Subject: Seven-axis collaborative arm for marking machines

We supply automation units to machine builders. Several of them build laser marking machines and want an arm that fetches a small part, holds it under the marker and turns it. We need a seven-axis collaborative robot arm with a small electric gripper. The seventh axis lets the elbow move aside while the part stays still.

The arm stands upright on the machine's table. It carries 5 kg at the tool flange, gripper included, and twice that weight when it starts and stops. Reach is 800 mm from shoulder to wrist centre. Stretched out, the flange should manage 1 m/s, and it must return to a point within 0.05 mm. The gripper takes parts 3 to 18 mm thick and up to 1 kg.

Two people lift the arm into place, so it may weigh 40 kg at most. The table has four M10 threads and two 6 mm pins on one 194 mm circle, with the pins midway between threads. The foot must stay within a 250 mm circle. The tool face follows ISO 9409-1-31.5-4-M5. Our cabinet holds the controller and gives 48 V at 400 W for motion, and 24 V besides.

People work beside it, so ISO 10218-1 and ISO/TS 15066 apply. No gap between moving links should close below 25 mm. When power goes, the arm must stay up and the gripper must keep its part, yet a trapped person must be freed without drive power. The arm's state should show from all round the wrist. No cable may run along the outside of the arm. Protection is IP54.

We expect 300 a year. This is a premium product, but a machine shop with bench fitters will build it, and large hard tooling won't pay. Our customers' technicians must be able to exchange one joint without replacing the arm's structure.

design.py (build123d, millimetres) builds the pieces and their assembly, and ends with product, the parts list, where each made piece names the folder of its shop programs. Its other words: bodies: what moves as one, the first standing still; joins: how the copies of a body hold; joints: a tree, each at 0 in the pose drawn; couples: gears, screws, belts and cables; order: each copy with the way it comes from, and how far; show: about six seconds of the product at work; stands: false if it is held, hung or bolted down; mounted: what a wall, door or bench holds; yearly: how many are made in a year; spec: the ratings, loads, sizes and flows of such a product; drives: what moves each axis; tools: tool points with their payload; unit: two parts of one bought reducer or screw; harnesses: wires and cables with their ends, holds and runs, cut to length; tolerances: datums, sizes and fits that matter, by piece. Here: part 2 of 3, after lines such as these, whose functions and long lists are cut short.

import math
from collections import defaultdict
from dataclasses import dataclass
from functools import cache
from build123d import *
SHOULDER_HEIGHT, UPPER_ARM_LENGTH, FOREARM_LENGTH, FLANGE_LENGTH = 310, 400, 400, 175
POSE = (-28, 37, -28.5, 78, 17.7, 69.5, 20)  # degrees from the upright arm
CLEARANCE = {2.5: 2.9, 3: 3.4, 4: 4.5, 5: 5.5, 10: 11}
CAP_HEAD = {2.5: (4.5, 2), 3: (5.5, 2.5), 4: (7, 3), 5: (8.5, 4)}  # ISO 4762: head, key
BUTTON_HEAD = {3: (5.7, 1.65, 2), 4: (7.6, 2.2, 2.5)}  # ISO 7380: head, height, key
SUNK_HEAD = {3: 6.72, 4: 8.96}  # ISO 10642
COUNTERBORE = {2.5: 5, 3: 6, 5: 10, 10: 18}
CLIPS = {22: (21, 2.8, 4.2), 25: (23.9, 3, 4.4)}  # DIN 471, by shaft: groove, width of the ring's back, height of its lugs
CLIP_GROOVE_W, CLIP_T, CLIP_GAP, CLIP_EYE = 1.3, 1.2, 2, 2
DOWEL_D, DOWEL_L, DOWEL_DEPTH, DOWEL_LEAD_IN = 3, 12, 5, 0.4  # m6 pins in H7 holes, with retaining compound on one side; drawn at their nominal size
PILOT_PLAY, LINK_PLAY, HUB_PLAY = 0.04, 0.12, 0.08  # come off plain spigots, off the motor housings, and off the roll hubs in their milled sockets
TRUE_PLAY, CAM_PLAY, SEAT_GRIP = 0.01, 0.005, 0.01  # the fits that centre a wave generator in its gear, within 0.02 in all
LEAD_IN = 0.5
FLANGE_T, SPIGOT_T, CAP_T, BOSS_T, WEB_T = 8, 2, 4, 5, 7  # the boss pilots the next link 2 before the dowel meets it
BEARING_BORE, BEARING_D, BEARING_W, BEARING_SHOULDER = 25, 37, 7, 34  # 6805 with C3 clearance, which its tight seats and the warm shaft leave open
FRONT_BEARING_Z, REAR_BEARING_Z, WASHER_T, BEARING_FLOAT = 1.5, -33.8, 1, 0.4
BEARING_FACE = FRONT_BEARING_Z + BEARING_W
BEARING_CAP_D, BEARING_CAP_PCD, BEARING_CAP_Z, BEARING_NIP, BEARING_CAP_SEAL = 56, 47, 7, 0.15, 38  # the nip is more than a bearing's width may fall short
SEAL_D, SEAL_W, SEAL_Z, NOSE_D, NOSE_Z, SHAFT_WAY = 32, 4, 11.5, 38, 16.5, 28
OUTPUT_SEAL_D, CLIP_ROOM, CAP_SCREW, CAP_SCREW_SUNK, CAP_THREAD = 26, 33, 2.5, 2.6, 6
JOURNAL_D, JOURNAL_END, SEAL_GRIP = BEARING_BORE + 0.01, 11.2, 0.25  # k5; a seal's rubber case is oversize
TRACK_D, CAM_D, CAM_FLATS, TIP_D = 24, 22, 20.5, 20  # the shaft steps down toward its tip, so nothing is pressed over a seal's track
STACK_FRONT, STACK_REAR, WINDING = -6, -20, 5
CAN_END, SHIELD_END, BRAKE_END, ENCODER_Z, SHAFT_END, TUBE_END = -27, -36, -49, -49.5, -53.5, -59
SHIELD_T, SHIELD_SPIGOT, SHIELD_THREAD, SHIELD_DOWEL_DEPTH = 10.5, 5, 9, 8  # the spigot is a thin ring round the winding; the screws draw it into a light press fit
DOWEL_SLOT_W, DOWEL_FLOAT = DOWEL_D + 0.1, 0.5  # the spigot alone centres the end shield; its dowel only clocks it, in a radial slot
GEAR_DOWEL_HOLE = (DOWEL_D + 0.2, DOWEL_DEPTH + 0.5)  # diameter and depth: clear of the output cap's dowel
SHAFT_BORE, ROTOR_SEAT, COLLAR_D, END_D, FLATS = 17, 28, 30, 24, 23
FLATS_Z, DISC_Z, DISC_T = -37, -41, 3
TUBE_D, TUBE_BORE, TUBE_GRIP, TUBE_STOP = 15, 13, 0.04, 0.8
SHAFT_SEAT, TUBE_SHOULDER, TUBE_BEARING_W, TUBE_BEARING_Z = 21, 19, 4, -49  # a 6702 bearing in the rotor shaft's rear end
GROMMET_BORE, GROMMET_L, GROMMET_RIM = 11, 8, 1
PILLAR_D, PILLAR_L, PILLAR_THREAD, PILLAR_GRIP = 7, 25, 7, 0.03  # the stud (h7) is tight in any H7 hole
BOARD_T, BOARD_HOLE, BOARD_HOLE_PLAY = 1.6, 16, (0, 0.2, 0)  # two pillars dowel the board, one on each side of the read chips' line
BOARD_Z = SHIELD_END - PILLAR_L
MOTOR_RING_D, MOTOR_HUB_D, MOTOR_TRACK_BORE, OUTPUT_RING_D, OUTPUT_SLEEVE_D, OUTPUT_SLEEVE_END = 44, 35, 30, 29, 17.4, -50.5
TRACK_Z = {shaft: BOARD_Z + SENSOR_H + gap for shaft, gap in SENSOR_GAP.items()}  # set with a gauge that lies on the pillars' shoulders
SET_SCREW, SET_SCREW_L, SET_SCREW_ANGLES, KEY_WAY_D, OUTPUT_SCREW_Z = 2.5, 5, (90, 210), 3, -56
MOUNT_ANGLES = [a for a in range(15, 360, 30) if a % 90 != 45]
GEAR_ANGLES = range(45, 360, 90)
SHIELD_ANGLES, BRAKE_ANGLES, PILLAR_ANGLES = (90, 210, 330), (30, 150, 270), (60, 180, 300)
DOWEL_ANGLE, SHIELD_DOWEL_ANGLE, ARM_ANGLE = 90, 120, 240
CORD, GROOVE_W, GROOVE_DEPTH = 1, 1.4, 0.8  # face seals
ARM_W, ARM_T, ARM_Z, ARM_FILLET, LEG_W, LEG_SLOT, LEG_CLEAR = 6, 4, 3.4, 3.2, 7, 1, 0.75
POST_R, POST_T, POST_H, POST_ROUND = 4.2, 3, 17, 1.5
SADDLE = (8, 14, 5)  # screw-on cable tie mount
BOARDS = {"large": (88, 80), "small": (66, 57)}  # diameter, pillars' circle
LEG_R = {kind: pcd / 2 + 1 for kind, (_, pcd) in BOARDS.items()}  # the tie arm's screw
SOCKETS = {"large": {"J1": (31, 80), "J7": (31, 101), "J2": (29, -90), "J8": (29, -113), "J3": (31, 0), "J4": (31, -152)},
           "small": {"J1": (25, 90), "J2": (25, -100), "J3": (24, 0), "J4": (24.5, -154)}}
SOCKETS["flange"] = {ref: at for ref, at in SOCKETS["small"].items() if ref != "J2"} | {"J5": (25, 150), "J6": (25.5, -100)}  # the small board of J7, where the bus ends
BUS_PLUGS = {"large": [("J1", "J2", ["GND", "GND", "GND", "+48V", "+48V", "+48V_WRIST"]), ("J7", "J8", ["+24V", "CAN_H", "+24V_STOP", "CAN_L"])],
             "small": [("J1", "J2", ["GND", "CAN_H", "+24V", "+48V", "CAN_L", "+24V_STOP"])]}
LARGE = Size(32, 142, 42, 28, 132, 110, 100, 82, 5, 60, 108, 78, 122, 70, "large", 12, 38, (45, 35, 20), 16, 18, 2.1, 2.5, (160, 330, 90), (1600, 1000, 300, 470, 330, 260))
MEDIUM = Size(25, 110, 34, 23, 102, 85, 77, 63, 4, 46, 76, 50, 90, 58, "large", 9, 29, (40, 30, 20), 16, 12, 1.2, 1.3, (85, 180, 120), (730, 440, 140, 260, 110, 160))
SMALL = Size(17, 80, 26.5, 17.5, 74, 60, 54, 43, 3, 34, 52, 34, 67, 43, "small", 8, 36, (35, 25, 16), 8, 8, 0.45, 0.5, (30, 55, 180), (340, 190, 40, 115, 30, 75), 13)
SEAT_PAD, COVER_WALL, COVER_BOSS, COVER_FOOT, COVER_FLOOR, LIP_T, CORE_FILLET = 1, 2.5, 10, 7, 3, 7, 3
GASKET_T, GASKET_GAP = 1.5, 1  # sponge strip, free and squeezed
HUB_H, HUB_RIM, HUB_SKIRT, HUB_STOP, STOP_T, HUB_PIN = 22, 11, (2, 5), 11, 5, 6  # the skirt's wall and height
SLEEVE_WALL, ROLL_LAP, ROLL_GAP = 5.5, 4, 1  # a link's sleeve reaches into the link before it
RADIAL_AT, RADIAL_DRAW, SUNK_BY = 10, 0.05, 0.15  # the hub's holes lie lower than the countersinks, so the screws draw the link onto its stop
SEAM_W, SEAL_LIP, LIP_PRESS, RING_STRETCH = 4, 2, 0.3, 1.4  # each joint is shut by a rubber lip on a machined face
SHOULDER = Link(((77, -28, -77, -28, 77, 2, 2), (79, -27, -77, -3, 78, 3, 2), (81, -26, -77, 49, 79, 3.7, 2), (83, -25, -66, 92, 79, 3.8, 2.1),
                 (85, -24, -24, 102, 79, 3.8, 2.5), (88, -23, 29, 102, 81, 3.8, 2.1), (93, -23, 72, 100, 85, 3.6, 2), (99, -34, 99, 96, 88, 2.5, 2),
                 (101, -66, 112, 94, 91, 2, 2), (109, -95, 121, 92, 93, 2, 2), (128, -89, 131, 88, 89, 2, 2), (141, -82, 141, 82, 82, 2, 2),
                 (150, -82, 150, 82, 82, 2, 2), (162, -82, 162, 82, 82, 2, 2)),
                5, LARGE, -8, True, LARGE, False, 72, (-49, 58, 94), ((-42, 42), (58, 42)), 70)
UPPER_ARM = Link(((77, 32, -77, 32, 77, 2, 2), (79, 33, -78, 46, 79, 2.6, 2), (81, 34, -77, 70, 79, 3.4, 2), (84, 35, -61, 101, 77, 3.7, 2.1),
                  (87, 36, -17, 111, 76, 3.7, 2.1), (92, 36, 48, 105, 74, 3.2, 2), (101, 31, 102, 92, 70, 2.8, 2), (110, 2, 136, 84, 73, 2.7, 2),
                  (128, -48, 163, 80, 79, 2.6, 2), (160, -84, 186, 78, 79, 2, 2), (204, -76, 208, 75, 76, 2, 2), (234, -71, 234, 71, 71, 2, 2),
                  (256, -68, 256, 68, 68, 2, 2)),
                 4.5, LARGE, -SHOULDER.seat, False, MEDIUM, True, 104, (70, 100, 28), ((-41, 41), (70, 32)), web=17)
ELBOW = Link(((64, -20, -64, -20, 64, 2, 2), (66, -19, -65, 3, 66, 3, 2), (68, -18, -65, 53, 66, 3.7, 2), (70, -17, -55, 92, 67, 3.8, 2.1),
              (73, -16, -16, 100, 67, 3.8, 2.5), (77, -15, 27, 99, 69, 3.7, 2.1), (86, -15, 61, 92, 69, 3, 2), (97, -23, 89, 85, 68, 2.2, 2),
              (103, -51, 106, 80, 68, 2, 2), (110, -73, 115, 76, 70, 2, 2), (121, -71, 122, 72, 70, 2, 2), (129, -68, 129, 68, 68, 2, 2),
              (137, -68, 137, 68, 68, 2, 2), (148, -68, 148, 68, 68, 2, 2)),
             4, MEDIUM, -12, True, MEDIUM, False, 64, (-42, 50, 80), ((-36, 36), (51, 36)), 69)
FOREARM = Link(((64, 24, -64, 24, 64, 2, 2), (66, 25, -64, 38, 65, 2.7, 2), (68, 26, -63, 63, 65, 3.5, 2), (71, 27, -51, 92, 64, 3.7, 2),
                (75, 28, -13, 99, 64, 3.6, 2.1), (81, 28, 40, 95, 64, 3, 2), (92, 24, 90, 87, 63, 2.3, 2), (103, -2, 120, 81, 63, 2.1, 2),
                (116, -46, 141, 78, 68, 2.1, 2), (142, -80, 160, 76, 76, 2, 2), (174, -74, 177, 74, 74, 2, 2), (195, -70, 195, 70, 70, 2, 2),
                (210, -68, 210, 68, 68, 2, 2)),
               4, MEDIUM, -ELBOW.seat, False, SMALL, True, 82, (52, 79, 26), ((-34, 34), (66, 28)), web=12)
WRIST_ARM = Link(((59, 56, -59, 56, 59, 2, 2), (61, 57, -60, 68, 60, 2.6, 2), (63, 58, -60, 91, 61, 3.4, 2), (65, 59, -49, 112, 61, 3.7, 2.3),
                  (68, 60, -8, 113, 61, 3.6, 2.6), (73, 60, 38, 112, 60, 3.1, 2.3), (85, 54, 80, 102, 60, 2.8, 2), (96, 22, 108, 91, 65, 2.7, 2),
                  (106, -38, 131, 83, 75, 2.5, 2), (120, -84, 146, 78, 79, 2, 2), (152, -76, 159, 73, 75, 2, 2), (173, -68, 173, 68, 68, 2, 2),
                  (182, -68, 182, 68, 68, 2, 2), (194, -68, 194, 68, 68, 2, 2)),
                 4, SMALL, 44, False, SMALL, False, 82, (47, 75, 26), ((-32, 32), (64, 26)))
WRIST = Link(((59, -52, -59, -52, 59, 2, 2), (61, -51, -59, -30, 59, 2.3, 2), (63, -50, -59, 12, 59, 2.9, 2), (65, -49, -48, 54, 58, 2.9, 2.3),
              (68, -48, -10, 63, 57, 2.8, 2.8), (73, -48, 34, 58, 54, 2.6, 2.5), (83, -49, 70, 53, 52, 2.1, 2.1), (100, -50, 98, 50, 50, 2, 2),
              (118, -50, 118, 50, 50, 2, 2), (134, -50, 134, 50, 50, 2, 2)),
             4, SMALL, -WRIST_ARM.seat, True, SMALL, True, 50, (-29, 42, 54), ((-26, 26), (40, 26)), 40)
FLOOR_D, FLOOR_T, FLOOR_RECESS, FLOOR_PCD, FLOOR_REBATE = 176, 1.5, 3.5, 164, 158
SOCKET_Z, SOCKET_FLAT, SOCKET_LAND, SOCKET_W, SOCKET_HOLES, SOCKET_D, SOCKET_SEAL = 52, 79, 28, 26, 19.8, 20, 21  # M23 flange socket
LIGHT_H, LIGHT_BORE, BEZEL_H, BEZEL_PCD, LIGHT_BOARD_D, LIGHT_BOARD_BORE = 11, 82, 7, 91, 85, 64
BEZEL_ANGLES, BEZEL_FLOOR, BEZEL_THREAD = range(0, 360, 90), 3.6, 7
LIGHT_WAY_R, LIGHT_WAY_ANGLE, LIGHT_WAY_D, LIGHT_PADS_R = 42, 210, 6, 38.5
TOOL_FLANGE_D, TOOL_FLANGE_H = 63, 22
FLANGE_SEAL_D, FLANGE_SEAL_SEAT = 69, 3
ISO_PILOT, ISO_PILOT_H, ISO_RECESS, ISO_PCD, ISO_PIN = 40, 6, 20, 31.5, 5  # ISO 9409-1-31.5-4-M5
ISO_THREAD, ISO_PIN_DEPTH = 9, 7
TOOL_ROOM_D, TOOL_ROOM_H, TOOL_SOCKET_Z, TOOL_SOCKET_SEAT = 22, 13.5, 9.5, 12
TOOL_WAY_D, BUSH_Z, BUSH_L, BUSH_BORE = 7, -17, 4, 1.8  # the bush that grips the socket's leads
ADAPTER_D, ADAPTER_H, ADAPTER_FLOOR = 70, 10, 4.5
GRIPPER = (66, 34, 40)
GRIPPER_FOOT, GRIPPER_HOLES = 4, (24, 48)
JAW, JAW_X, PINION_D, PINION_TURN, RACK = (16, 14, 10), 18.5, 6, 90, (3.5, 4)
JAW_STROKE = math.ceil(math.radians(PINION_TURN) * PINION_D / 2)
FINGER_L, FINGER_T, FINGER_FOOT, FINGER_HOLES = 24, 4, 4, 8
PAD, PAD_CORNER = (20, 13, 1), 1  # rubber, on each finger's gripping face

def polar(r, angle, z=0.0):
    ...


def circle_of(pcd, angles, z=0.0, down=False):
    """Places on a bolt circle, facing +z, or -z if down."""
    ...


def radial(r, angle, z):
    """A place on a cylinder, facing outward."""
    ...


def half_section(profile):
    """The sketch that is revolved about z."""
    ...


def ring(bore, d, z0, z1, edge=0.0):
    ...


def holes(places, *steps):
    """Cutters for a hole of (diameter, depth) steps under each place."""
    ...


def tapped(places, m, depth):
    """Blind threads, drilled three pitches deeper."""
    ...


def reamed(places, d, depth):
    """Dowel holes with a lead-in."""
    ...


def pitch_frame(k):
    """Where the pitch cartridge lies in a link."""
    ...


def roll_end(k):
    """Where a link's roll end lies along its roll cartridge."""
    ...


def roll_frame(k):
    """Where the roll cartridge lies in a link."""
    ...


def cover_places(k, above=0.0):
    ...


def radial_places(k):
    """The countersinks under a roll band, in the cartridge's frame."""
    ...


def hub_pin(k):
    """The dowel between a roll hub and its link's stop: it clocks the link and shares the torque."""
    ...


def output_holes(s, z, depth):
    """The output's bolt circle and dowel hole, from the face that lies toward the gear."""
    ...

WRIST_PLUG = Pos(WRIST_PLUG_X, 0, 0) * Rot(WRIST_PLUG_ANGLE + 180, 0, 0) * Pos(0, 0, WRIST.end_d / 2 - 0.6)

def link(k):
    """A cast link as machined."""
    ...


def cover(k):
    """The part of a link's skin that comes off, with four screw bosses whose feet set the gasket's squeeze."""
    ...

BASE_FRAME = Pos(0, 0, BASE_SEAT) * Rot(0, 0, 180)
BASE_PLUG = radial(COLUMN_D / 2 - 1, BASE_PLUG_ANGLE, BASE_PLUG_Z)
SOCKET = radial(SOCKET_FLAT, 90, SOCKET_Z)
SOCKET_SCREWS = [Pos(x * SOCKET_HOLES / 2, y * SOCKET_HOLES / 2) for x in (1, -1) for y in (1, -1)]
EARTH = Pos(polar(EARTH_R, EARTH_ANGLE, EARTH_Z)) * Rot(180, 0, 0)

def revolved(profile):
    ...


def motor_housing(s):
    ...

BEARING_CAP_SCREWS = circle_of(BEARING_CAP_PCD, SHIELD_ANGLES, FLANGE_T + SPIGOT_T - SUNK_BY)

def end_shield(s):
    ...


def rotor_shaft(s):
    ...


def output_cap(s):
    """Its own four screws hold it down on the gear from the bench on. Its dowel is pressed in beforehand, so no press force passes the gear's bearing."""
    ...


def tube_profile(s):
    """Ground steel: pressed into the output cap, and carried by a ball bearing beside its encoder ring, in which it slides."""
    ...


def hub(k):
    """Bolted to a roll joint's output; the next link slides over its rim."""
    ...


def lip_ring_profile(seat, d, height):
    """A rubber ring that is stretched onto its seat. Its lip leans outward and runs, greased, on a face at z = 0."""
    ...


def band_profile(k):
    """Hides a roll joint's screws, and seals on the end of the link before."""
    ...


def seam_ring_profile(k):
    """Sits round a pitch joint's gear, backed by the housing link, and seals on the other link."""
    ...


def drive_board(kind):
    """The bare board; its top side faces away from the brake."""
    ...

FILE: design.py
def tie_arm_outline(kind):
    """Leg, arm and post; the tie lies in the post's waist."""
    inner, outer, foot, top = LEG_R[kind] - LEG_W / 2, LEG_R[kind] + LEG_W / 2, -BOARD_T - PILLAR_L - LEG_SLOT, ARM_Z + ARM_T
    head, chin = POST_R + POST_T + ARM_FILLET, top + 2 * ARM_FILLET
    with BuildSketch(Plane.XZ) as sketch:
        with BuildLine():
            Polyline((head, chin), (head, POST_H), (POST_R, POST_H), (POST_R, ARM_Z), (inner, ARM_Z), (inner, foot), (outer, foot), (outer, top), (head, top))
            ThreePointArc((head, top), (POST_R + POST_T, top + ARM_FILLET), (head, chin))
        make_face()
        fillet(sketch.vertices().sort_by_distance((inner, ARM_Z))[0], ARM_FILLET)
        fillet(sketch.vertices().group_by(Axis.X)[0], POST_ROUND)
    return sketch.sketch


def tie_arm_screw(kind):
    return Pos(LEG_R[kind], 0, ARM_Z + ARM_T)


def tie_arm(kind):
    """Takes the pull and twist of the wires to the end shield."""
    outline = tie_arm_outline(kind)
    with BuildPart() as part:
        extrude(outline, ARM_W / 2, both=True)
        with Locations(tie_arm_screw(kind)):
            Hole(CLEARANCE[3] / 2)
    return part.part


# ================================================================ the made pieces of each link and joint size
@cache
def make_shoulder():
    return link(SHOULDER)


@cache
def make_shoulder_cover():
    return cover(SHOULDER)


@cache
def make_upper_arm():
    return link(UPPER_ARM)


@cache
def make_upper_arm_cover():
    return cover(UPPER_ARM)


@cache
def make_elbow():
    return link(ELBOW)


@cache
def make_elbow_cover():
    return cover(ELBOW)


@cache
def make_forearm():
    return link(FOREARM)


@cache
def make_forearm_cover():
    return cover(FOREARM)


@cache
def make_wrist_arm():
    return link(WRIST_ARM)


@cache
def make_wrist_arm_cover():
    return cover(WRIST_ARM)


@cache
def make_wrist():
    return link(WRIST)


@cache
def make_wrist_cover():
    return cover(WRIST)


@cache
def make_motor_housing_32():
    return motor_housing(LARGE)


@cache
def make_motor_housing_25():
    return motor_housing(MEDIUM)


@cache
def make_motor_housing_17():
    return motor_housing(SMALL)


@cache
def make_end_shield_32():
    return end_shield(LARGE)


@cache
def make_end_shield_25():
    return end_shield(MEDIUM)


@cache
def make_end_shield_17():
    return end_shield(SMALL)


@cache
def make_rotor_shaft_32():
    return rotor_shaft(LARGE)


@cache
def make_rotor_shaft_25():
    return rotor_shaft(MEDIUM)


@cache
def make_rotor_shaft_17():
    return rotor_shaft(SMALL)


@cache
def make_output_cap_32():
    return output_cap(LARGE)


@cache
def make_output_cap_25():
    return output_cap(MEDIUM)


@cache
def make_output_cap_17():
    return output_cap(SMALL)


@cache
def make_cable_tube_32():
    return revolved(tube_profile(LARGE))


@cache
def make_cable_tube_25():
    return revolved(tube_profile(MEDIUM))


@cache
def make_cable_tube_17():
    return revolved(tube_profile(SMALL))


@cache
def make_roll_hub_32():
    return hub(SHOULDER)


@cache
def make_roll_hub_25():
    return hub(ELBOW)


@cache
def make_roll_hub_17():
    return hub(WRIST_ARM)


@cache
def make_seam_ring_32():
    return revolved(seam_ring_profile(SHOULDER))


@cache
def make_seam_ring_25():
    return revolved(seam_ring_profile(ELBOW))


@cache
def make_seam_ring_17():
    return revolved(seam_ring_profile(WRIST))


@cache
def make_base_band():
    return revolved(band_profile(SHOULDER))


@cache
def make_arm_band():
    return revolved(band_profile(ELBOW))


@cache
def make_forearm_band():
    return revolved(band_profile(WRIST_ARM))


@cache
def make_flange_seal():
    return revolved(lip_ring_profile(SMALL.out_d, FLANGE_SEAL_D, SEAM_W))


@cache
def make_large_drive_board():
    return drive_board("large")


@cache
def make_small_drive_board():
    return drive_board("small")


@cache
def make_flange_drive_board():
    return drive_board("small")


@cache
def make_large_tie_arm():
    return tie_arm("large")


@cache
def make_small_tie_arm():
    return tie_arm("small")


# ================================================================ light ring, tool flange, gripper fittings
def light_ring_profile():
    return ring(LIGHT_BORE, WRIST.end_d + 2, 0, LIGHT_H, 0.5)


@cache
def make_light_ring():
    with BuildPart() as part:
        revolve(half_section(light_ring_profile()), Axis.Z)
        add(holes(circle_of(BEZEL_PCD, BEZEL_ANGLES, LIGHT_H), (CLEARANCE[3], LIGHT_H)), mode=Mode.SUBTRACT)
        add(holes([Pos(polar(LIGHT_WAY_R, LIGHT_WAY_ANGLE, LIGHT_H))], (LIGHT_WAY_D, LIGHT_H)), mode=Mode.SUBTRACT)
    return part.part


@cache
def make_light_board():
    return revolved(ring(LIGHT_BOARD_BORE, LIGHT_BOARD_D, 0, BOARD_T))


def bezel_profile():
    seat, relief, bore = LIGHT_BOARD_D + 0.4, LIGHT_BORE - 1, SMALL.out_d + 1
    return [(WRIST.end_d, 0, 0.3), (WRIST.end_d, BEZEL_H, 1), (bore, BEZEL_H, 0.3), (bore, BOARD_T + 2.8), (relief, BOARD_T + 2.8), (relief, BOARD_T), (seat, BOARD_T), (seat, 0, 0.3)]


@cache
def make_bezel():
    with BuildPart() as part:
        revolve(half_section(bezel_profile()), Axis.Z)
        add(holes(circle_of(BEZEL_PCD, BEZEL_ANGLES, BEZEL_H), (COUNTERBORE[3], BEZEL_H - BEZEL_FLOOR), (CLEARANCE[3], BEZEL_H)), mode=Mode.SUBTRACT)
    return part.part


def tool_flange_profile():
    c, top, step = LEAD_IN, TOOL_FLANGE_H, TOOL_FLANGE_H - ISO_PILOT_H
    return [(SMALL.out_d, 0, c), (SMALL.out_d, FLANGE_SEAL_SEAT), (TOOL_FLANGE_D, FLANGE_SEAL_SEAT), (TOOL_FLANGE_D, step, c), (ISO_PILOT - 0.02, step), (ISO_PILOT - 0.02, top, c),
            (ISO_RECESS, top, c), (ISO_RECESS, step), (0, step),
            (0, TOOL_ROOM_H), (TOOL_ROOM_D, TOOL_ROOM_H), (TOOL_ROOM_D, BOSS_T + 0.2, 0.3), (SMALL.pilot_d, BOSS_T + 0.2), (SMALL.pilot_d, 0, c)]


TOOL_SOCKET = radial(TOOL_FLANGE_D / 2 - 1, 180, TOOL_SOCKET_Z)


@cache
def make_tool_flange():
    step = TOOL_FLANGE_H - ISO_PILOT_H
    with BuildPart() as part:
        revolve(half_section(tool_flange_profile()), Axis.Z)
        add(holes(circle_of(SMALL.out_pcd, SMALL.out_angles, step), (COUNTERBORE[3], step - WEB_T)), mode=Mode.SUBTRACT)
        add(output_holes(SMALL, 0, step), mode=Mode.SUBTRACT)
        add(tapped(circle_of(ISO_PCD, GEAR_ANGLES, TOOL_FLANGE_H), 5, ISO_THREAD), mode=Mode.SUBTRACT)
        add(holes(circle_of(ISO_PCD, [0], TOOL_FLANGE_H), (ISO_PIN, ISO_PIN_DEPTH)), mode=Mode.SUBTRACT)
        add(holes([TOOL_SOCKET * Pos(0, 0, 2)], (TOOL_SOCKET_SEAT, 2), (8, 10), (TOOL_WAY_D, 24)), mode=Mode.SUBTRACT)  # M8 x 1
    return part.part


def adapter_profile():
    c, spigot = LEAD_IN, ISO_RECESS - PILOT_PLAY
    return [(0, -4), (spigot, -4, c), (spigot, 0), (ADAPTER_D, 0, c), (ADAPTER_D, ADAPTER_H, c), (0, ADAPTER_H)]


GRIPPER_SCREWS = [Pos(x * GRIPPER_HOLES[0] / 2, y * GRIPPER_HOLES[1] / 2) for x in (1, -1) for y in (1, -1)]
GRIPPER_DOWELS = [Pos(0, y * GRIPPER_HOLES[1] / 2) for y in (1, -1)]
FINGER_SCREWS = [Pos(x * FINGER_HOLES / 2, 0) for x in (1, -1)]


@cache
def make_gripper_adapter():
    top = Pos(0, 0, ADAPTER_H)
    with BuildPart() as part:
        revolve(half_section(adapter_profile()), Axis.Z)
        add(holes(circle_of(ISO_PCD, GEAR_ANGLES, ADAPTER_H), (COUNTERBORE[5], ADAPTER_H - ADAPTER_FLOOR), (CLEARANCE[5], ADAPTER_H)), mode=Mode.SUBTRACT)
        add(holes(circle_of(ISO_PCD, [0], ADAPTER_H), (ISO_PIN, ADAPTER_H)), mode=Mode.SUBTRACT)
        add(holes([top * at for at in GRIPPER_SCREWS], (4, ADAPTER_H)) + holes([top * at for at in GRIPPER_DOWELS], (DOWEL_D, ADAPTER_H)), mode=Mode.SUBTRACT)
    return part.part


@cache
def make_finger():
    heel = -JAW[0] / 2
    with BuildPart() as part:
        with BuildSketch(Plane.XZ):
            Polygon((heel - FINGER_T, 0), (-heel, 0), (-heel, FINGER_FOOT), (heel, FINGER_FOOT), (heel, FINGER_L), (heel - FINGER_T, FINGER_L), align=None)
        extrude(amount=JAW[1] / 2, both=True)
        add(holes([Pos(0, 0, FINGER_FOOT) * at for at in FINGER_SCREWS], (CLEARANCE[3], FINGER_FOOT)), mode=Mode.SUBTRACT)
    return part.part


@cache
def make_finger_pad():
    with BuildPart() as part:
        with BuildSketch():
            RectangleRounded(*PAD[:2], PAD_CORNER)
        extrude(amount=PAD[2])
    return part.part


# ================================================================ bought parts
# Teeth, balls and rollers are left out, and each gear has only the holes that are used
def raceway(s, d):
    """The cross roller track, from the motor's side up."""
    middle = FLANGE_T + s.ring_t / 2 + 2
    return [(d, middle - 3), (d + 6, middle), (d, middle + 3)]


def face_groove(bore, z, way):
    """An O-ring's groove in a face at z, from inside outward."""
    inner, outer, floor = bore + CORD - GROOVE_W, bore + CORD + GROOVE_W, z + way * GROOVE_DEPTH
    return [(inner, z), (inner, floor), (outer, floor), (outer, z)]


@cache
def flexspline(s):
    """The hat and the bearing's outer ring, which come screwed together."""
    hat, cup, track = FLANGE_T + SPIGOT_T + 0.5, s.flex_d - 1.2, s.out_d + 0.1
    with BuildPart() as part:
        revolve(half_section([(s.out_d, FLANGE_T, LEAD_IN), *face_groove(s.case_seal, FLANGE_T, 1), (s.gear_d, FLANGE_T, 0.3), (s.gear_d, s.ring_top), (track, s.ring_top),
                              *raceway(s, track)[::-1], (track, hat + 0.6), (s.flex_d, hat + 0.6), (s.flex_d, s.top - 2.5), (cup, s.top - 2.5), (cup, hat), (s.out_d, hat)]), Axis.Z)
        add(holes(circle_of(s.mount_pcd, [*MOUNT_ANGLES, *GEAR_ANGLES], s.ring_top), (CLEARANCE[s.thread], s.ring_t)), mode=Mode.SUBTRACT)
    return part.part


def output_thread(s):
    return s.screws[2] - WEB_T - CAP_T + 2


@cache
def circular_spline(s):
    """The toothed ring and the bearing's inner ring. The output cap's spigot centres in it, and the cap's dowel only lines up the bolt circle."""
    low, teeth = FLANGE_T + 4, s.top - 10
    with BuildPart() as part:
        revolve(half_section([(s.flex_d + 4, low), (s.out_d, low), *raceway(s, s.out_d), (s.out_d, s.top, 0.3), *face_groove(s.cap_seal, s.top, -1)[::-1],
                              (s.mouth_d, s.top, LEAD_IN), (s.mouth_d, teeth), (s.flex_d + 4, teeth)]), Axis.Z)
        add(holes(circle_of(s.out_pcd, s.out_angles, s.top), (s.thread, output_thread(s))) + reamed(circle_of(s.out_pcd, [DOWEL_ANGLE], s.top), *GEAR_DOWEL_HOLE), mode=Mode.SUBTRACT)
        add(holes(circle_of(s.cap_pcd, GEAR_ANGLES, s.top), (CAP_SCREW, CAP_THREAD)), mode=Mode.SUBTRACT)
    return part.part


def flatted_bore(d, flats, z):
    with BuildSketch(Plane.XY.offset(z)) as sketch:
        Circle(d / 2)
        Rectangle(d, flats + 2 * TRUE_PLAY, mode=Mode.INTERSECT)
    return sketch.sketch


@cache
def wave_generator(s):
    """A solid cam in its flexible bearing, bored to order. The smallest, in a bearing of 30 bore, keeps a wall of 4."""
    d, low, bore = s.flex_d - 1.3, s.cam_top - 7, flatted_bore(CAM_D, CAM_FLATS, s.cam_seat)
    with BuildPart() as part:
        revolve(half_section([(0, s.cam_seat), (COLLAR_D, s.cam_seat), (COLLAR_D, low), (d, low, 0.5), (d, s.cam_top, 0.5), (0, s.cam_top)]), Axis.Z)
        extrude(bore, 12, mode=Mode.SUBTRACT)
    return part.part


@cache
def stator(s):
    d, bore, wound, front, rear = s.motor_d - PILOT_PLAY, s.rotor_d + 1, s.motor_d - 3, STACK_FRONT + WINDING, STACK_REAR - WINDING + 0.5
    return revolved([(bore + 2, rear, 1), (wound, rear), (wound, STACK_REAR), (d, STACK_REAR), (d, STACK_FRONT, 0.4), (wound, STACK_FRONT), (wound, front, 1),
                     (bore + 2, front, 1), (bore + 2, STACK_FRONT), (bore, STACK_FRONT), (bore, STACK_REAR), (bore + 2, STACK_REAR)])


@cache
def brake(s):
    """Coil, armature and friction plate, with three lugs; its spigot presses the wave washer on the rear bearing."""
    with BuildPart() as part:
        with BuildSketch(Plane.XY.offset(BRAKE_END)):
            Circle(s.brake_d / 2)
            with Locations(*circle_of(s.brake_pcd, BRAKE_ANGLES)):
                Circle(3.5)
                Circle(CLEARANCE[3] / 2, mode=Mode.SUBTRACT)
            Circle(SHAFT_WAY / 2, mode=Mode.SUBTRACT)
        extrude(amount=SHIELD_END - BRAKE_END)
        revolve(half_section(ring(SHAFT_WAY, BEARING_D - PILOT_PLAY, SHIELD_END, REAR_BEARING_Z - WASHER_T)), Axis.Z)
        revolve(half_section(ring(0, s.brake_d - 5, DISC_Z - 0.1, DISC_Z + DISC_T + 0.1)), Axis.Z, mode=Mode.SUBTRACT)
    return part.part


@cache
def brake_disc(s):
    bore = flatted_bore(JOURNAL_D + PILOT_PLAY, FLATS, DISC_Z)
    with BuildPart() as part:
        revolve(half_section(ring(0, s.brake_d - 6, DISC_Z, DISC_Z + DISC_T)), Axis.Z)
        extrude(bore, DISC_T, mode=Mode.SUBTRACT)
    return part.part


@cache
def plain_ring(*sizes):
    return revolved(ring(*sizes))


@cache
def tube_bearing_ring(d, track):
    """Either ring of the 6702, from its seat to the balls' track."""
    middle = TUBE_BEARING_W / 2
    return revolved([(d, 0, 0.2), (track, 0), (track, middle - 0.8), (track - 1.2, middle - 0.2), (track - 1.2, middle + 0.2), (track, middle + 0.8), (track, TUBE_BEARING_W), (d, TUBE_BEARING_W, 0.2)])


# The heads of the encoder rings' set screws; the motor ring's first one bears on a flat.
MOTOR_SCREWS = [radial(d / 2 + SET_SCREW_L, a, (ENCODER_Z + SHAFT_END) / 2) for d, a in zip((FLATS, END_D), SET_SCREW_ANGLES)]
OUTPUT_SCREWS = [radial(TUBE_D / 2 + SET_SCREW_L, a, OUTPUT_SCREW_Z) for a in SET_SCREW_ANGLES]


@cache
def make_motor_encoder_ring():
    """A steel cup with its tracks on the rim; a key reaches the output ring's screws through it."""
    track, back = TRACK_Z["motor"], TRACK_Z["motor"] + 1.8
    with BuildPart() as part:
        revolve(half_section([(END_D, SHAFT_END), (MOTOR_TRACK_BORE, SHAFT_END), (MOTOR_TRACK_BORE, track), (MOTOR_RING_D, track), (MOTOR_RING_D, back),
                              (MOTOR_HUB_D, back), (MOTOR_HUB_D, ENCODER_Z, 0.3), (END_D, ENCODER_Z)]), Axis.Z)
        add(holes([at * Pos(0, 0, 2) for at in MOTOR_SCREWS], (SET_SCREW, SET_SCREW_L + 3)) + holes([at * Pos(0, 0, 6) for at in OUTPUT_SCREWS], (KEY_WAY_D, 5)), mode=Mode.SUBTRACT)
    return part.part


@cache
def make_output_encoder_ring():
    """Its sleeve ends clear of the tube's bearing, so no thrust reaches it."""
    track, back = TRACK_Z["output"], SHAFT_END - 0.7
    with BuildPart() as part:
        revolve(half_section([(TUBE_D, track), (OUTPUT_RING_D, track), (OUTPUT_RING_D, back), (OUTPUT_SLEEVE_D, back), (OUTPUT_SLEEVE_D, OUTPUT_SLEEVE_END), (TUBE_D, OUTPUT_SLEEVE_END, 0.3)]), Axis.Z)
        add(holes([at * Pos(0, 0, 3) for at in OUTPUT_SCREWS], (SET_SCREW, SET_SCREW_L + 4)), mode=Mode.SUBTRACT)
    return part.part


@cache
def retaining_ring(shaft):
    groove, back, lug = CLIPS[shaft]
    with BuildPart() as part:
        with BuildSketch():
            Rectangle(CLIP_GAP + 2 * lug, groove, align=(Align.CENTER, Align.MIN))
            Circle(groove / 2 + lug, mode=Mode.INTERSECT)
            with Locations((0, -back / 4)):
                Circle(groove / 2 + 3 * back / 4)
            Circle(groove / 2, mode=Mode.SUBTRACT)
            Rectangle(CLIP_GAP, groove, align=(Align.CENTER, Align.MIN), mode=Mode.SUBTRACT)
            with Locations(*circle_of(groove + lug, (77, 103))):
                Circle(CLIP_EYE / 2, mode=Mode.SUBTRACT)
        extrude(amount=CLIP_T)
    return part.part


@cache
def make_tube_grommet():
    """Keeps the wires off the cable tube's mouth."""
    plug, rim = TUBE_BORE + 0.4, TUBE_D - 0.2
    return revolved([(GROMMET_BORE, -GROMMET_L, 0.3), (plug, -GROMMET_L, 0.5), (plug, 0), (rim, 0), (rim, GROMMET_RIM), (GROMMET_BORE, GROMMET_RIM, 1.5)])


@cache
def make_set_screw():
    with BuildPart() as part:
        revolve(half_section([(0, -SET_SCREW_L), (SET_SCREW, -SET_SCREW_L, 0.3), (SET_SCREW, 0), (0, 0)]), Axis.Z)
        with BuildSketch():
            RegularPolygon(1.3 / 2, 6, major_radius=False)
        extrude(amount=-1.2, mode=Mode.SUBTRACT)
    return part.part


@cache
def o_ring(bore):
    with BuildPart() as part:
        Torus((bore + CORD) / 2, CORD / 2)
    return part.part


@cache
def screw(kind, m, length):
    shank = [(0, -length), (m, -length, 0.12 * m)]
    if kind == "ISO4762":
        (d, key), top = CAP_HEAD[m], m
        head = [(m, 0), (d, 0), (d, top, 0.1 * m)]
    elif kind == "ISO7380":
        d, top, key = BUTTON_HEAD[m]
        head = [(m, 0), (d, 0), (d, 0.15 * top), (0.9 * d, 0.4 * top), (0.45 * d, top)]
    else:
        top, key, head = 0, BUTTON_HEAD[m][2], [(m, (m - SUNK_HEAD[m]) / 2), (SUNK_HEAD[m], 0)]
    with BuildPart() as part:
        revolve(half_section([*shank, *head, (0, top)]), Axis.Z)
        with BuildSketch(Plane.XY.offset(top)):
            RegularPolygon(key / 2, 6, major_radius=False)
        extrude(amount=-0.4 * m, mode=Mode.SUBTRACT)
    return part.part


@cache
def dowel(d, length):
    return revolved(ring(0, d, 0, length, d / 10))


@cache
def make_tie_mount():
    length, width, height = SADDLE
    with BuildPart() as part:
        with BuildSketch(Plane.XZ):
            Rectangle(length, height, align=(Align.CENTER, Align.MIN))
            with Locations((0, height - 1.5)):
                Rectangle(4, 1.2, mode=Mode.SUBTRACT)
        extrude(amount=width / 2, both=True)
        add(holes([Pos(0, 0, height)], (6.2, height - 1.2), (CLEARANCE[3], height)), mode=Mode.SUBTRACT)
    return part.part


@cache
def make_base_socket():
    with BuildPart() as part:
        with BuildSketch():
            RectangleRounded(SOCKET_W, SOCKET_W, 3)
        extrude(amount=3)
        revolve(half_section([(0, -12), (SOCKET_D - 0.2, -12, 0.5), (SOCKET_D - 0.2, 8), (22, 8), (22, 22, 0.5), (18, 22), (18, 10), (0, 10)]), Axis.Z)
        revolve(half_section(face_groove(SOCKET_SEAL, 0, 1)), Axis.Z, mode=Mode.SUBTRACT)
        add(holes([Pos(0, 0, 3) * at for at in SOCKET_SCREWS], (3.2, 3)), mode=Mode.SUBTRACT)
    return part.part


@cache
def make_tool_socket():
    return revolved([(0, -6), (8, -6, 0.5), (8, 0), (11, 0), (11, 7, 0.5), (8, 7), (8, 2), (0, 2)])


@cache
def make_tool_plug():
    """Angled; the lead leaves toward -x."""
    with BuildPart() as part:
        revolve(half_section([(0, 2.5), (8, 2.5, 0.5), (8, 7), (10, 7), (10, 22, 1.5), (0, 22)]), Axis.Z)
        with BuildSketch(Plane.YZ):
            with Locations((0, 16)):
                Circle(3.5)
        extrude(amount=-13)
    return part.part


def jaw_rail(play):
    with BuildSketch(Plane.YZ) as sketch:
        with Locations((0, -5.5)):
            Rectangle(JAW[1] + 6 + 2 * play, 3 + 2 * play)
        with Locations((0, JAW[2] / 2 - 7)):
            Rectangle(JAW[1] + 2 * play, JAW[2])
    return sketch.sketch


@cache
def make_gripper_pinion(play=0.0):
    """On the output of the gripper's motor, between the two racks."""
    top, d, drum = GRIPPER[2] - 7.2, PINION_D + 2 * play, 16 + 2 * play
    return revolved([(0, top - 16 - play), (drum, top - 16 - play), (drum, top - 8 + play), (d, top - 8 + play), (d, top), (0, top)])

@cache
def make_gripper():
    length, width, height = GRIPPER
    rails = [Pos(side * JAW_X, 0, height) * jaw_rail(0.05) for side in (1, -1)]
    with BuildPart() as part:
        revolve(half_section(ring(0, ADAPTER_D, 0, GRIPPER_FOOT, 0.5)), Axis.Z)
        with BuildSketch():
            RectangleRounded(length, width, 8)
        extrude(amount=height)
        for rail in rails:
            extrude(rail, JAW[0] / 2 + JAW_STROKE, both=True, mode=Mode.SUBTRACT)
        with Locations((0, 0, height - 9)):  # the racks' channel
            Box(2 * (JAW_X + JAW_STROKE) + JAW[0], PINION_D + 2 * RACK[0] + 0.4, RACK[1] + 0.2, mode=Mode.SUBTRACT)
        add(make_gripper_pinion(0.05), mode=Mode.SUBTRACT)
        foot = Pos(0, 0, GRIPPER_FOOT)
        add(holes([foot * at for at in GRIPPER_SCREWS], (CLEARANCE[4], GRIPPER_FOOT)) + holes([foot * GRIPPER_DOWELS[0]], (DOWEL_D, GRIPPER_FOOT)), mode=Mode.SUBTRACT)
        with BuildSketch():  # the second dowel only clocks it
            with Locations(GRIPPER_DOWELS[1]):
                SlotCenterToCenter(DOWEL_FLOAT, DOWEL_SLOT_W, 90)
        extrude(amount=GRIPPER_FOOT, mode=Mode.SUBTRACT)
    return part.part


@cache
def make_gripper_jaw():
    rail = jaw_rail(0)
    with BuildPart() as part:
        extrude(rail, JAW[0] / 2, both=True)
        with Locations((JAW[0] / 2, PINION_D / 2 + 0.1, -7)):  # its rack
            Box(JAW[0] / 2 + JAW_X + JAW_STROKE + 2, *RACK, align=(Align.MAX, Align.MIN, Align.MAX))
        add(holes([Pos(0, 0, JAW[2] - 7) * at for at in FINGER_SCREWS], (3, 8)), mode=Mode.SUBTRACT)
    return part.part


def axes():
    """A frame on each of the seven axes, turned with its link: z along the link, and each pitch joint turns about its y."""
    frames, at = [], Location()
    for i, (angle, step) in enumerate(zip(POSE, (0, SHOULDER_HEIGHT, 0, UPPER_ARM_LENGTH, 0, FOREARM_LENGTH, 0))):
        at = at * Pos(0, 0, step) * (Rot(0, angle, 0) if i % 2 else Rot(0, 0, angle))
        frames.append(at)
    return frames


def lying(toward_roll, cover_y):
    return Plane((0, 0, 0), (0, 0, toward_roll), (-toward_roll * cover_y, 0, 0)).location


AXES = axes()
LINKS = {"shoulder": (SHOULDER, AXES[0] * Pos(0, 0, SHOULDER_HEIGHT) * lying(-1, 1)),
         "upper arm": (UPPER_ARM, AXES[1] * lying(1, -1)),
         "elbow": (ELBOW, AXES[2] * Pos(0, 0, UPPER_ARM_LENGTH) * lying(-1, 1)),
         "forearm": (FOREARM, AXES[3] * lying(1, -1)),
         "wrist arm": (WRIST_ARM, AXES[4] * Pos(0, 0, FOREARM_LENGTH) * lying(-1, -1)),
         "wrist": (WRIST, AXES[5] * lying(1, 1))}
CHAIN = ["base", *LINKS, "flange"]
ROLL = {name: at * roll_frame(k) for name, (k, at) in LINKS.items()} | {"base": BASE_FRAME, "flange": AXES[6] * Pos(0, 0, FLANGE_LENGTH - TOOL_FLANGE_H - SMALL.face)}
PITCHED = {name: at * pitch_frame(k) for name, (k, at) in LINKS.items()}
# Each joint: its size, the link that houses the cartridge, and the link that is bolted to its output.
JOINTS = {"J1": (LARGE, "base", "shoulder"), "J2": (LARGE, "shoulder", "upper arm"), "J3": (MEDIUM, "upper arm", "elbow"), "J4": (MEDIUM, "elbow", "forearm"),
          "J5": (SMALL, "forearm", "wrist arm"), "J6": (SMALL, "wrist", "wrist arm"), "J7": (SMALL, "wrist", "flange")}
SCREW_NAMES = {"ISO4762": "Cap screw", "ISO7380": "Button screw", "ISO10642": "Countersunk screw", "ISO4026": "Set screw"}
PLACES, BODIES, PARTS, STANDARD, JOINS = defaultdict(list), defaultdict(list), defaultdict(dict), {}, []


def point(frame, *at):
    return [round(v, 3) for v in (frame * Pos(*at)).position]


def way(frame, *along):
    return [round(v, 6) for v in (frame * Pos(*along)).position - frame.position]


def frames(joint):
    """A cartridge's frame on its housing link and on its output."""
    return [(ROLL if int(joint[1]) % 2 else PITCHED)[name] for name in JOINTS[joint][1:]]


def board_kind(joint):
    return "flange" if joint == "J7" else JOINTS[joint][0].board


def copy(piece, on, at):
    """Places one more copy of a piece on a body, and gives its name."""
    PLACES[piece].append(at)
    BODIES[on].append(f"{piece}-{len(PLACES[piece])}")
    return BODIES[on][-1]


def put(copies, frame, side=1, travel=40):
    """A step of assembly along a frame's z."""
    return {"put": [copies] if isinstance(copies, str) else copies, "from": way(frame, 0, 0, side), "travel": travel}


def screws(kind, m, length, on, frame, places=(Location(),)):
    piece = f"{SCREW_NAMES[kind]} M{m}x{length}"
    STANDARD[piece] = {"bought": f"{kind} M{m}x{length}"}
    return put([copy(piece, on, frame * at) for at in places], frame * places[0], 1, length + 5)


def pin(d, length, on, at, pressed_in, side=1):
    piece = f"Dowel {d}x{length}"
    STANDARD[piece] = {"bought": f"ISO2338 {d}x{length}"}
    name = copy(piece, on, at)
    JOINS.append([name, pressed_in, "press"])
    return put(name, at, side, length + 5)


def motor_steps(joint):
    """The stator's bond is cured and looked over in the empty housing. The rotor follows on a mandrel through its shaft, which stays until the rear bearing is in."""
    (s, host, driven), at, fast, p = JOINTS[joint], frames(joint)[0], f"{joint} rotor", PARTS[joint]
    front, rear = ([copy("Bearing inner ring", fast, at * Pos(0, 0, z)), copy("Bearing outer ring", host, at * Pos(0, 0, z))] for z in (FRONT_BEARING_Z, REAR_BEARING_Z))
    tube_bearing = [copy(f"Tube bearing {part} ring", on, at * Pos(0, 0, TUBE_BEARING_Z)) for part, on in (("inner", driven), ("outer", fast))]
    cap, seal, clip = copy("Bearing cap", host, at), copy("Shaft seal", host, at * Pos(0, 0, SEAL_Z)), copy("Bearing retaining ring", fast, at * Pos(0, 0, BEARING_FACE))
    pillars = [copy("Board pillar", host, at * place) for place in circle_of(BOARDS[s.board][1], PILLAR_ANGLES, SHIELD_END, down=True)]
    JOINS.extend([[p["Stator"], p["Motor housing"], "glue"], [p["Rotor"], p["Rotor shaft"], "glue"], [clip, p["Rotor shaft"], "snap"], [seal, cap, "press"],
                  *([part, p["Motor housing"], "press"] for part in (front[1], p["End shield"])),
                  *([part, p["Rotor shaft"], "press"] for part in (front[0], rear[0], tube_bearing[1])), *([part, p["End shield"], "press"] for part in pillars)])
    return [{"put": [p["Motor housing"]]}, put(p["Stator"], at, -1, 60), put(front, at, 1, 15),
            pin(DOWEL_D, DOWEL_L, host, at * Pos(polar(s.shield_pcd / 2, SHIELD_DOWEL_ANGLE, CAN_END + SHIELD_DOWEL_DEPTH - DOWEL_L)), p["Motor housing"], -1),
            {"group": f"{joint} shaft", "steps": [{"put": [p["Rotor shaft"]]}, put(p["Rotor"], at, -1, 55), put(tube_bearing, at, -1, 15)]}, put(f"@{joint} shaft", at, -1, 90), put(clip, at, 1, 50),
            {"group": f"{joint} shield", "steps": [{"put": [p["End shield"]]}, put(pillars, at, -1, 15)]}, put(f"@{joint} shield", at, -1),
            screws("ISO4762", 3, 16, host, at, circle_of(s.shield_pcd, SHIELD_ANGLES, SHIELD_END, down=True)),
            put(rear, at, -1), put(copy("Wave washer", host, at * Pos(0, 0, REAR_BEARING_Z - WASHER_T)), at, -1),
            put([p["Brake"], p["Brake disc"]], at, -1), screws("ISO4762", 3, 20, host, at, circle_of(s.brake_pcd, BRAKE_ANGLES, BRAKE_END, down=True)),
            put(copy("Bearing cap seal", host, at * Pos(0, 0, BEARING_CAP_Z + GROOVE_DEPTH / 2)), at, 1, 50),
            {"group": f"{joint} bearing cap", "steps": [{"put": [cap]}, put(seal, at, -1, 15)]}, put(f"@{joint} bearing cap", at, 1, 50), screws("ISO10642", 3, 8, host, at, BEARING_CAP_SCREWS)]


def gear_steps(joint):
    (s, host, driven), (at, out), p = JOINTS[joint], frames(joint), PARTS[joint]
    clip, seal = copy("Retaining ring", f"{joint} rotor", at * Pos(0, 0, s.cam_top)), copy("Output seal", driven, out * Pos(0, 0, s.top))
    JOINS.extend([[clip, p["Rotor shaft"], "snap"], *([part, p["Output cap"], "press"] for part in (p["Cable tube"], seal))])
    cap_dowel = pin(DOWEL_D, DOWEL_L, driven, out * Pos(polar(s.out_pcd / 2, DOWEL_ANGLE, s.top - DOWEL_DEPTH)), p["Output cap"])
    return [put(copy(f"Case seal {s.gear}", host, at * Pos(0, 0, FLANGE_T + GROOVE_DEPTH / 2)), at, 1, 50),
            put([p["Flexspline"], p["Circular spline"], p["Wave generator"]], at, 1, 50), put(clip, at, 1, 15),
            screws("ISO4762", s.thread, s.screws[1], host, at, circle_of(s.mount_pcd, GEAR_ANGLES, s.ring_top)),
            put(copy(f"Cap seal {s.gear}", driven, out * Pos(0, 0, s.top - GROOVE_DEPTH / 2)), at),
            {"group": f"{joint} output", "steps": [{"put": [p["Output cap"]]}, cap_dowel, put(seal, at, -1, 15), put(p["Cable tube"], at, -1, 15)]}, put(f"@{joint} output", at, 1, 125),
            screws("ISO4762", CAP_SCREW, 6, driven, out, circle_of(s.cap_pcd, GEAR_ANGLES, s.face - CAP_SCREW_SUNK))]


def encoder_steps(joint):
    """Shaft and tube are in their last places by now, so the rings keep the gaps that they are locked at."""
    (s, host, driven), (at, out), fast, p = JOINTS[joint], frames(joint), f"{joint} rotor", PARTS[joint]
    mouths = [out * Pos(0, 0, s.face + BOSS_T), out * Pos(0, 0, TUBE_END) * Rot(180, 0, 0)]
    grommets, board = [copy("Tube grommet", driven, mouth) for mouth in mouths], at * Pos(0, 0, BOARD_Z) * Rot(180, 0, 0)
    arm = board * Pos(0, 0, BOARD_T) * Rot(0, 0, -ARM_ANGLE)
    p["Board"], p["Tie arm"] = copy(f"{board_kind(joint).capitalize()} drive board", host, board), copy(f"{s.board.capitalize()} tie arm", host, arm)
    JOINS.extend([part, p["Cable tube"], "press"] for part in grommets)
    return [put(copy("Motor encoder ring", fast, at), at, -1), *(screws("ISO4026", SET_SCREW, SET_SCREW_L, fast, at * place) for place in MOTOR_SCREWS),
            put(copy("Output encoder ring", driven, at), at, -1), *(screws("ISO4026", SET_SCREW, SET_SCREW_L, driven, at * place) | {"travel": 15} for place in OUTPUT_SCREWS),
            *(put(grommet, mouth, 1, 15) for grommet, mouth in zip(grommets, mouths)),
            put(p["Board"], at, -1), screws("ISO7380", 3, 6, host, board, circle_of(BOARDS[s.board][1], PILLAR_ANGLES, BOARD_T)),
            put(p["Tie arm"], at, -1), screws("ISO4762", 3, 40, host, arm * tie_arm_screw(s.board))]


def cartridge(joint, link_copy):
    """Builds a joint on the bench and bolts it into its link. Only stator and rotor are bonded, and all else comes off past them."""
    (s, host, driven), (at, out) = JOINTS[joint], frames(joint)
    for on, frame, pieces in ((host, at, ("Motor housing", "End shield", "Stator", "Brake", "Flexspline")), (driven, out, ("Circular spline", "Output cap", "Cable tube")),
                              (f"{joint} rotor", at, ("Rotor shaft", "Rotor", "Wave generator", "Brake disc"))):
        PARTS[joint].update({piece: copy(f"{piece} {s.gear}", on, frame) for piece in pieces})
    return [{"group": joint, "steps": [*motor_steps(joint), *gear_steps(joint), *encoder_steps(joint)]},
            pin(DOWEL_D, DOWEL_L, host, at * Pos(polar(s.mount_pcd / 2, DOWEL_ANGLE, 0.5 - DOWEL_DEPTH)), link_copy), put(f"@{joint}", at, 1, 170),
            screws("ISO4762", s.thread, s.screws[0], host, at, circle_of(s.mount_pcd, MOUNT_ANGLES, s.ring_top))]


def web(joint):
    """The thickness of what is bolted to a joint's output."""
    return WEB_T if int(joint[1]) % 2 else LINKS[JOINTS[joint][2]][0].web


def output_screws(joint, tie=True):
    """The bolt circle on a joint's output, and the mount that the wires are tied to beyond it."""
    (s, _, driven), out, t = JOINTS[joint], frames(joint)[1], web(joint)
    steps, seat = [screws("ISO4762", s.thread, s.screws[2] + t - WEB_T, driven, out, circle_of(s.out_pcd, s.out_angles, s.face + t))], out * Pos(s.tie_r, 0, s.face + t)
    if tie:
        PARTS[joint]["Tie mount"] = copy("Tie mount", driven, seat)
        steps += [put(PARTS[joint]["Tie mount"], out, 1, 15), screws("ISO7380", 3, 6, driven, seat * Pos(0, 0, 1.2))]
    return steps


def link_copy(name):
    return copy(name.capitalize(), name, LINKS[name][1])


def roll_joint(joint, band):
    s, host, driven = JOINTS[joint]
    k, out = LINKS[driven][0], ROLL[driven]
    steps = [*cartridge(joint, f"{host.capitalize()}-1"), put(copy(f"Roll hub {s.gear}", driven, out), out), *output_screws(joint),
             pin(HUB_PIN, DOWEL_L, driven, out * hub_pin(k) * Pos(0, 0, STOP_T - DOWEL_L), f"Roll hub {s.gear}-1"), put(link_copy(driven), out, 1, 50),
             *(screws("ISO10642", 4, 12, driven, out * Pos(0, 0, -RADIAL_DRAW) * at) for at in radial_places(k))]
    band = copy(band, driven, out * Pos(0, 0, roll_end(k) + ROLL_LAP))
    JOINS.append([band, f"{driven.capitalize()}-1", "press"])
    return [*steps, {"put": [band], "in_place": "opened"}]  # a closed ring that is stretched over the link and holds by its stretch


def pitch_cartridge(joint):
    s, host, _ = JOINTS[joint]
    k, steps = LINKS[host][0], cartridge(joint, f"{host.capitalize()}-1")
    seam_ring = copy(f"Seam ring {s.gear}", host, PITCHED[host] * Pos(0, 0, k.seat - k.seam + SEAM_W) * Rot(180, 0, 0))
    JOINS.append([seam_ring, PARTS[joint]["Flexspline"], "press"])
    return [*steps, put(seam_ring, PITCHED[host], 1, 60)]


def pitch_joint(joint):
    driven = JOINTS[joint][2]
    return [*pitch_cartridge(joint), put(link_copy(driven), PITCHED[driven], 1, 60), *output_screws(joint)]


LIGHT = ROLL["wrist"] * Pos(0, 0, roll_end(WRIST))
TOOL = AXES[6] * Pos(0, 0, FLANGE_LENGTH)
FLANGE = TOOL * Pos(0, 0, -TOOL_FLANGE_H)
HAND = TOOL * Pos(0, 0, ADAPTER_H)


def wrist():
    bezel, outlet = LIGHT * Pos(0, 0, LIGHT_H), FLANGE * TOOL_SOCKET
    flange = [{"put": [copy("Tool flange", "flange", FLANGE)]}, put(copy("Tool socket", "flange", outlet), outlet),
              put(copy("Flange seal", "flange", FLANGE * Pos(0, 0, FLANGE_SEAL_SEAT - SEAM_W)), FLANGE, -1, 10),
              {"put": [copy("Cable bush", "flange", outlet * Pos(0, 0, BUSH_Z))], "path": [way(outlet, 0, 0, -12), way(FLANGE, 0, 0, -25)]}]
    steps = [{"put": [link_copy("wrist")]}, *cartridge("J7", "Wrist-1"), put(copy("Light ring", "wrist", LIGHT), LIGHT),
             put(copy("Light board", "wrist", bezel * Pos(0, 0, BOARD_T) * Rot(180, 0, 0)), LIGHT), put(copy("Bezel", "wrist", bezel), LIGHT),
             screws("ISO4762", 3, 20, "wrist", bezel, circle_of(BEZEL_PCD, BEZEL_ANGLES, BEZEL_FLOOR)),
             {"group": "flange", "steps": flange}, put("@flange", TOOL), *output_screws("J7", tie=False), *pitch_cartridge("J6")]
    JOINS.extend([part, "Tool flange-1", "press"] for part in ("Cable bush-1", "Flange seal-1"))
    return [{"group": "wrist", "steps": steps}, put("@wrist", PITCHED["wrist"], -1, 50), *output_screws("J6")]


def gripper():
    jaws = {name: HAND * Rot(0, 0, angle) * Pos(JAW_X, 0, GRIPPER[2]) for name, angle in (("right jaw", 0), ("left jaw", 180))}
    steps = [put(copy("Gripper adapter", "flange", TOOL), TOOL), pin(ISO_PIN, 14, "flange", TOOL * Pos(ISO_PCD / 2, 0, -6), "Tool flange-1"),
             screws("ISO4762", 5, 12, "flange", TOOL, circle_of(ISO_PCD, GEAR_ANGLES, ADAPTER_FLOOR)),
             *(pin(DOWEL_D, DOWEL_L, "flange", HAND * at * Pos(0, 0, GRIPPER_FOOT - DOWEL_L), "Gripper adapter-1") for at in GRIPPER_DOWELS),
             put([copy("Gripper", "flange", HAND), copy("Gripper pinion", "pinion", HAND), *(copy("Gripper jaw", name, at) for name, at in jaws.items())], TOOL),
             screws("ISO4762", 4, 12, "flange", HAND * Pos(0, 0, GRIPPER_FOOT), GRIPPER_SCREWS)]
    for name, at in jaws.items():
        seat = at * Pos(0, 0, JAW[2] - 7)
        face = seat * Pos(-JAW[0] / 2 - FINGER_T, 0, FINGER_L - PAD[0] / 2 - 0.5) * Rot(0, -90, 0)
        finger, pad = copy("Finger", name, seat), copy("Finger pad", name, face)
        JOINS.append([pad, finger, "glue"])
        steps += [{"group": f"{name}'s finger", "steps": [{"put": [finger]}, put(pad, face, 1, 5)]}, put(f"@{name}'s finger", TOOL),
                  screws("ISO4762", 3, 8, name, seat * Pos(0, 0, FINGER_FOOT), FINGER_SCREWS)]
    return [*steps, put(copy("Tool plug", "flange", FLANGE * TOOL_SOCKET), FLANGE * TOOL_SOCKET)]


def closing():
    """Socket, earth, port screws and covers."""
    floor = Pos(0, 0, FLOOR_RECESS - FLOOR_T)
    steps = [put(copy("Socket seal", "base", SOCKET * Pos(0, 0, GROOVE_DEPTH / 2)), SOCKET), put(copy("Base socket", "base", SOCKET), SOCKET),
             screws("ISO7380", 3, 8, "base", SOCKET * Pos(0, 0, 3), SOCKET_SCREWS),
             put(copy("Earth washer", "base", EARTH), EARTH), screws("ISO7380", 4, 8, "base", EARTH * Pos(0, 0, 0.8)),
             screws("ISO7380", 4, 6, "base", BASE_PLUG), screws("ISO7380", 4, 6, "wrist", LINKS["wrist"][1] * WRIST_PLUG),
             put(copy("Floor gasket", "base", Pos(0, 0, FLOOR_RECESS + GASKET_GAP - GASKET_T)), floor, -1),
             put(copy("Floor plate", "base", floor), floor, -1), screws("ISO7380", 3, 8, "base", floor, circle_of(FLOOR_PCD, GEAR_ANGLES, down=True))]
    JOINS.append(["Floor gasket-1", "Base-1", "glue"])
    for name, (k, at) in LINKS.items():
        lid, strip, outward = copy(f"{name.capitalize()} cover", name, at), copy(f"{name.capitalize()} gasket", name, at), at * cover_places(k)[0]
        JOINS.append([strip, lid, "glue"])
        steps += [{"group": f"{name} cover", "steps": [{"put": [lid]}, put(strip, outward, -1)]}, put(f"@{name} cover", outward),
                  screws("ISO4762", 3, 8, name, at, cover_places(k, COVER_FLOOR)) | {"travel": 45}]
    return steps


ORDER = [{"put": [copy("Base", "base", Location())]}, *roll_joint("J1", "Base band"), *pitch_joint("J2"), *roll_joint("J3", "Arm band"), *pitch_joint("J4"),
         *roll_joint("J5", "Forearm band"), *wrist(), *closing(), *gripper()]

# ================================================================ wiring
# All of it. The controller stands in a cabinet of its own, and its cable ends at the base socket.
# +48V: the motors' bridges only; 8.3 A, to which the controller limits all seven together, behind the cabinet's 10 A slow fuse and its contactor. The contactor precharges, and the
#   braking resistor and bulk capacitor stay on the arm's side of it; each board has a suppressor too. Two wires as far as J4.
# +48V_WRIST: +48V behind the 4 A slow fuse F2 of J4's board, on one wire to J5, J6 and J7; 2.7 A.
# +24V: always on, 0.5 A behind the cabinet's 1 A fuse. Each board makes +5V and +3V3 from it for controller, encoders and bus, so these live through a stop.
# +24V_STOP: through the cabinet's safety relay, 3 A behind a 4 A fuse. It is the only source of the brakes and gate drivers (AUX and +12V, behind each
#   board's 1 A fuse F1) and of the tool (+24V_TOOL, 0.5 A behind the 1 A fuse F3 of J7's board).
# Stop button, two channels: the drives brake to rest and close their brakes; 0.3 s later, whatever they did, one channel opens +24V_STOP and the other the
#   +48V contactor. Each board reports both. A drive that falls silent or finds its brake switch shorted trips the same stop. The gripper's brake keeps its part.
# Release button in the cabinet, held down: gives +24V_STOP back while the contactor stays open, so that each brake and the gripper can be opened from the
#   pendant with no drive power. The shorted windings let the joint sink slowly.
# CAN_H, CAN_L: set points and angles, to the seven boards only; terminated in the cabinet and on J7's board. TOOL_A, TOOL_B: the tool's own RS-485 line from that board.
#   Each pair has a TVS array beside every socket by which it leaves a board.
# Each motor: its own board's bridge Q1 to Q6, socket J3, harness "Jn motor". Each brake: Q7, socket J4, harness "Jn brake".
# Each joint's two encoders: U6 and U7 on its board, under the rings. Light ring: +24V and Q8 of J7's board, socket J5, harness "Light". Gripper: socket J6, harness "Tool".
# A cartridge's zero is measured on the bench between its two dowels and kept on its board; the links are dowelled to both, so it holds after an exchange.
#   The board also stores which side of zero it is on whenever its brake closes.
# All wires through the joints are loose and fine-stranded, with no common jacket; each data line is two of them, twisted.
# The bus leads are pinned and tested on the bench. A joint parts when its lead is unplugged, untied and drawn out through the tube, one plug behind the other.
COLOURS = {"+48V": "red", "GND": "black", "+24V": "brown", "+24V_STOP": "orange", "CAN_H": "white", "CAN_L": "blue", "U": "yellow", "V": "green", "W": "violet",
           "AUX": "red", "BRAKE": "grey", "LIGHT": "grey"}
TOOL_COLOURS = ("brown", "white", "blue", "black")
BUS_AMPS = {"J1": (8.3, 3, 0.5), "J2": (7.2, 2.6, 0.4), "J3": (5.4, 2.1, 0.4), "J4": (4.2, 1.7, 0.3), "J5": (2.7, 1.2, 0.2), "J6": (1.8, 1, 0.2), "J7": (0.9, 0.8, 0.1)}  # +48V, +24V_STOP, +24V
EITHER = {"keyed": "not needed: the like bus sockets of a board carry the same nets"}
TIE_Z, OVER_PLUGS, OVER_SADDLE = 11, 26, SADDLE[2] + 2.6
FORK, FORK_WAY = (22, 30, 24), (-1, 0, 0)  # over a large board, where the lead that feeds it parts
# Free lengths. Untied, the leads to J3 and J5 reach out of their links' mouths.
CUTS = {"Base": (62, 62, 68), "Bus J1": (186, 135, 42), "Bus J2": (196, 152, 104), "Bus J3": (168, 122, 43), "Bus J4": (172, 142, 115), "Bus J5": (41, 166, 145), "Bus J6": (166, 41),
        "Tails out": (48, 48), "Tails in": (22, 36),
        "Wrist": 100, "Tool": (42, 148, 11), "Light": 139, "Gripper": 42, "Motor large": 80, "Motor small": 74, "Brake large": 58, "Brake small": 52}


def board_frame(joint):
    """On the top side of a joint's board."""
    return frames(joint)[0] * Pos(0, 0, BOARD_Z - BOARD_T) * Rot(180, 0, 0)


def socket(joint, ref):
    return {"board": PARTS[joint]["Board"], "ref": ref}


def over(joint, ref, share=1.0, height=OVER_PLUGS):
    """A point above a socket, or on the way from it to the axis."""
    r, angle = SOCKETS[board_kind(joint)][ref]
    return point(board_frame(joint), *polar(share * r, angle, height))


def wire(net, a, b, gauge, colour, amps):
    return [net, a, b, f"AWG{gauge} {colour} flex PTFE" + " twisted pair" * net.startswith(("CAN", "TOOL")), round(amps, 2)]


def bus_pins(kind):
    """Net, plug and pin of each contact of a board's bus."""
    return [(net, f"{plug}.{pin}") for plug, (_, _, nets) in enumerate(BUS_PLUGS[kind], 1) for pin, net in enumerate(nets, 1)]


def bus_ends(joint, end, **more):
    """The plugs at a lead's end: a1 and a2 leave a board, b1 and b2 feed one."""
    return {f"{end}{plug}": socket(joint, refs[end == "a"]) | EITHER | more for plug, refs in enumerate(BUS_PLUGS[JOINTS[joint][0].board], 1)}
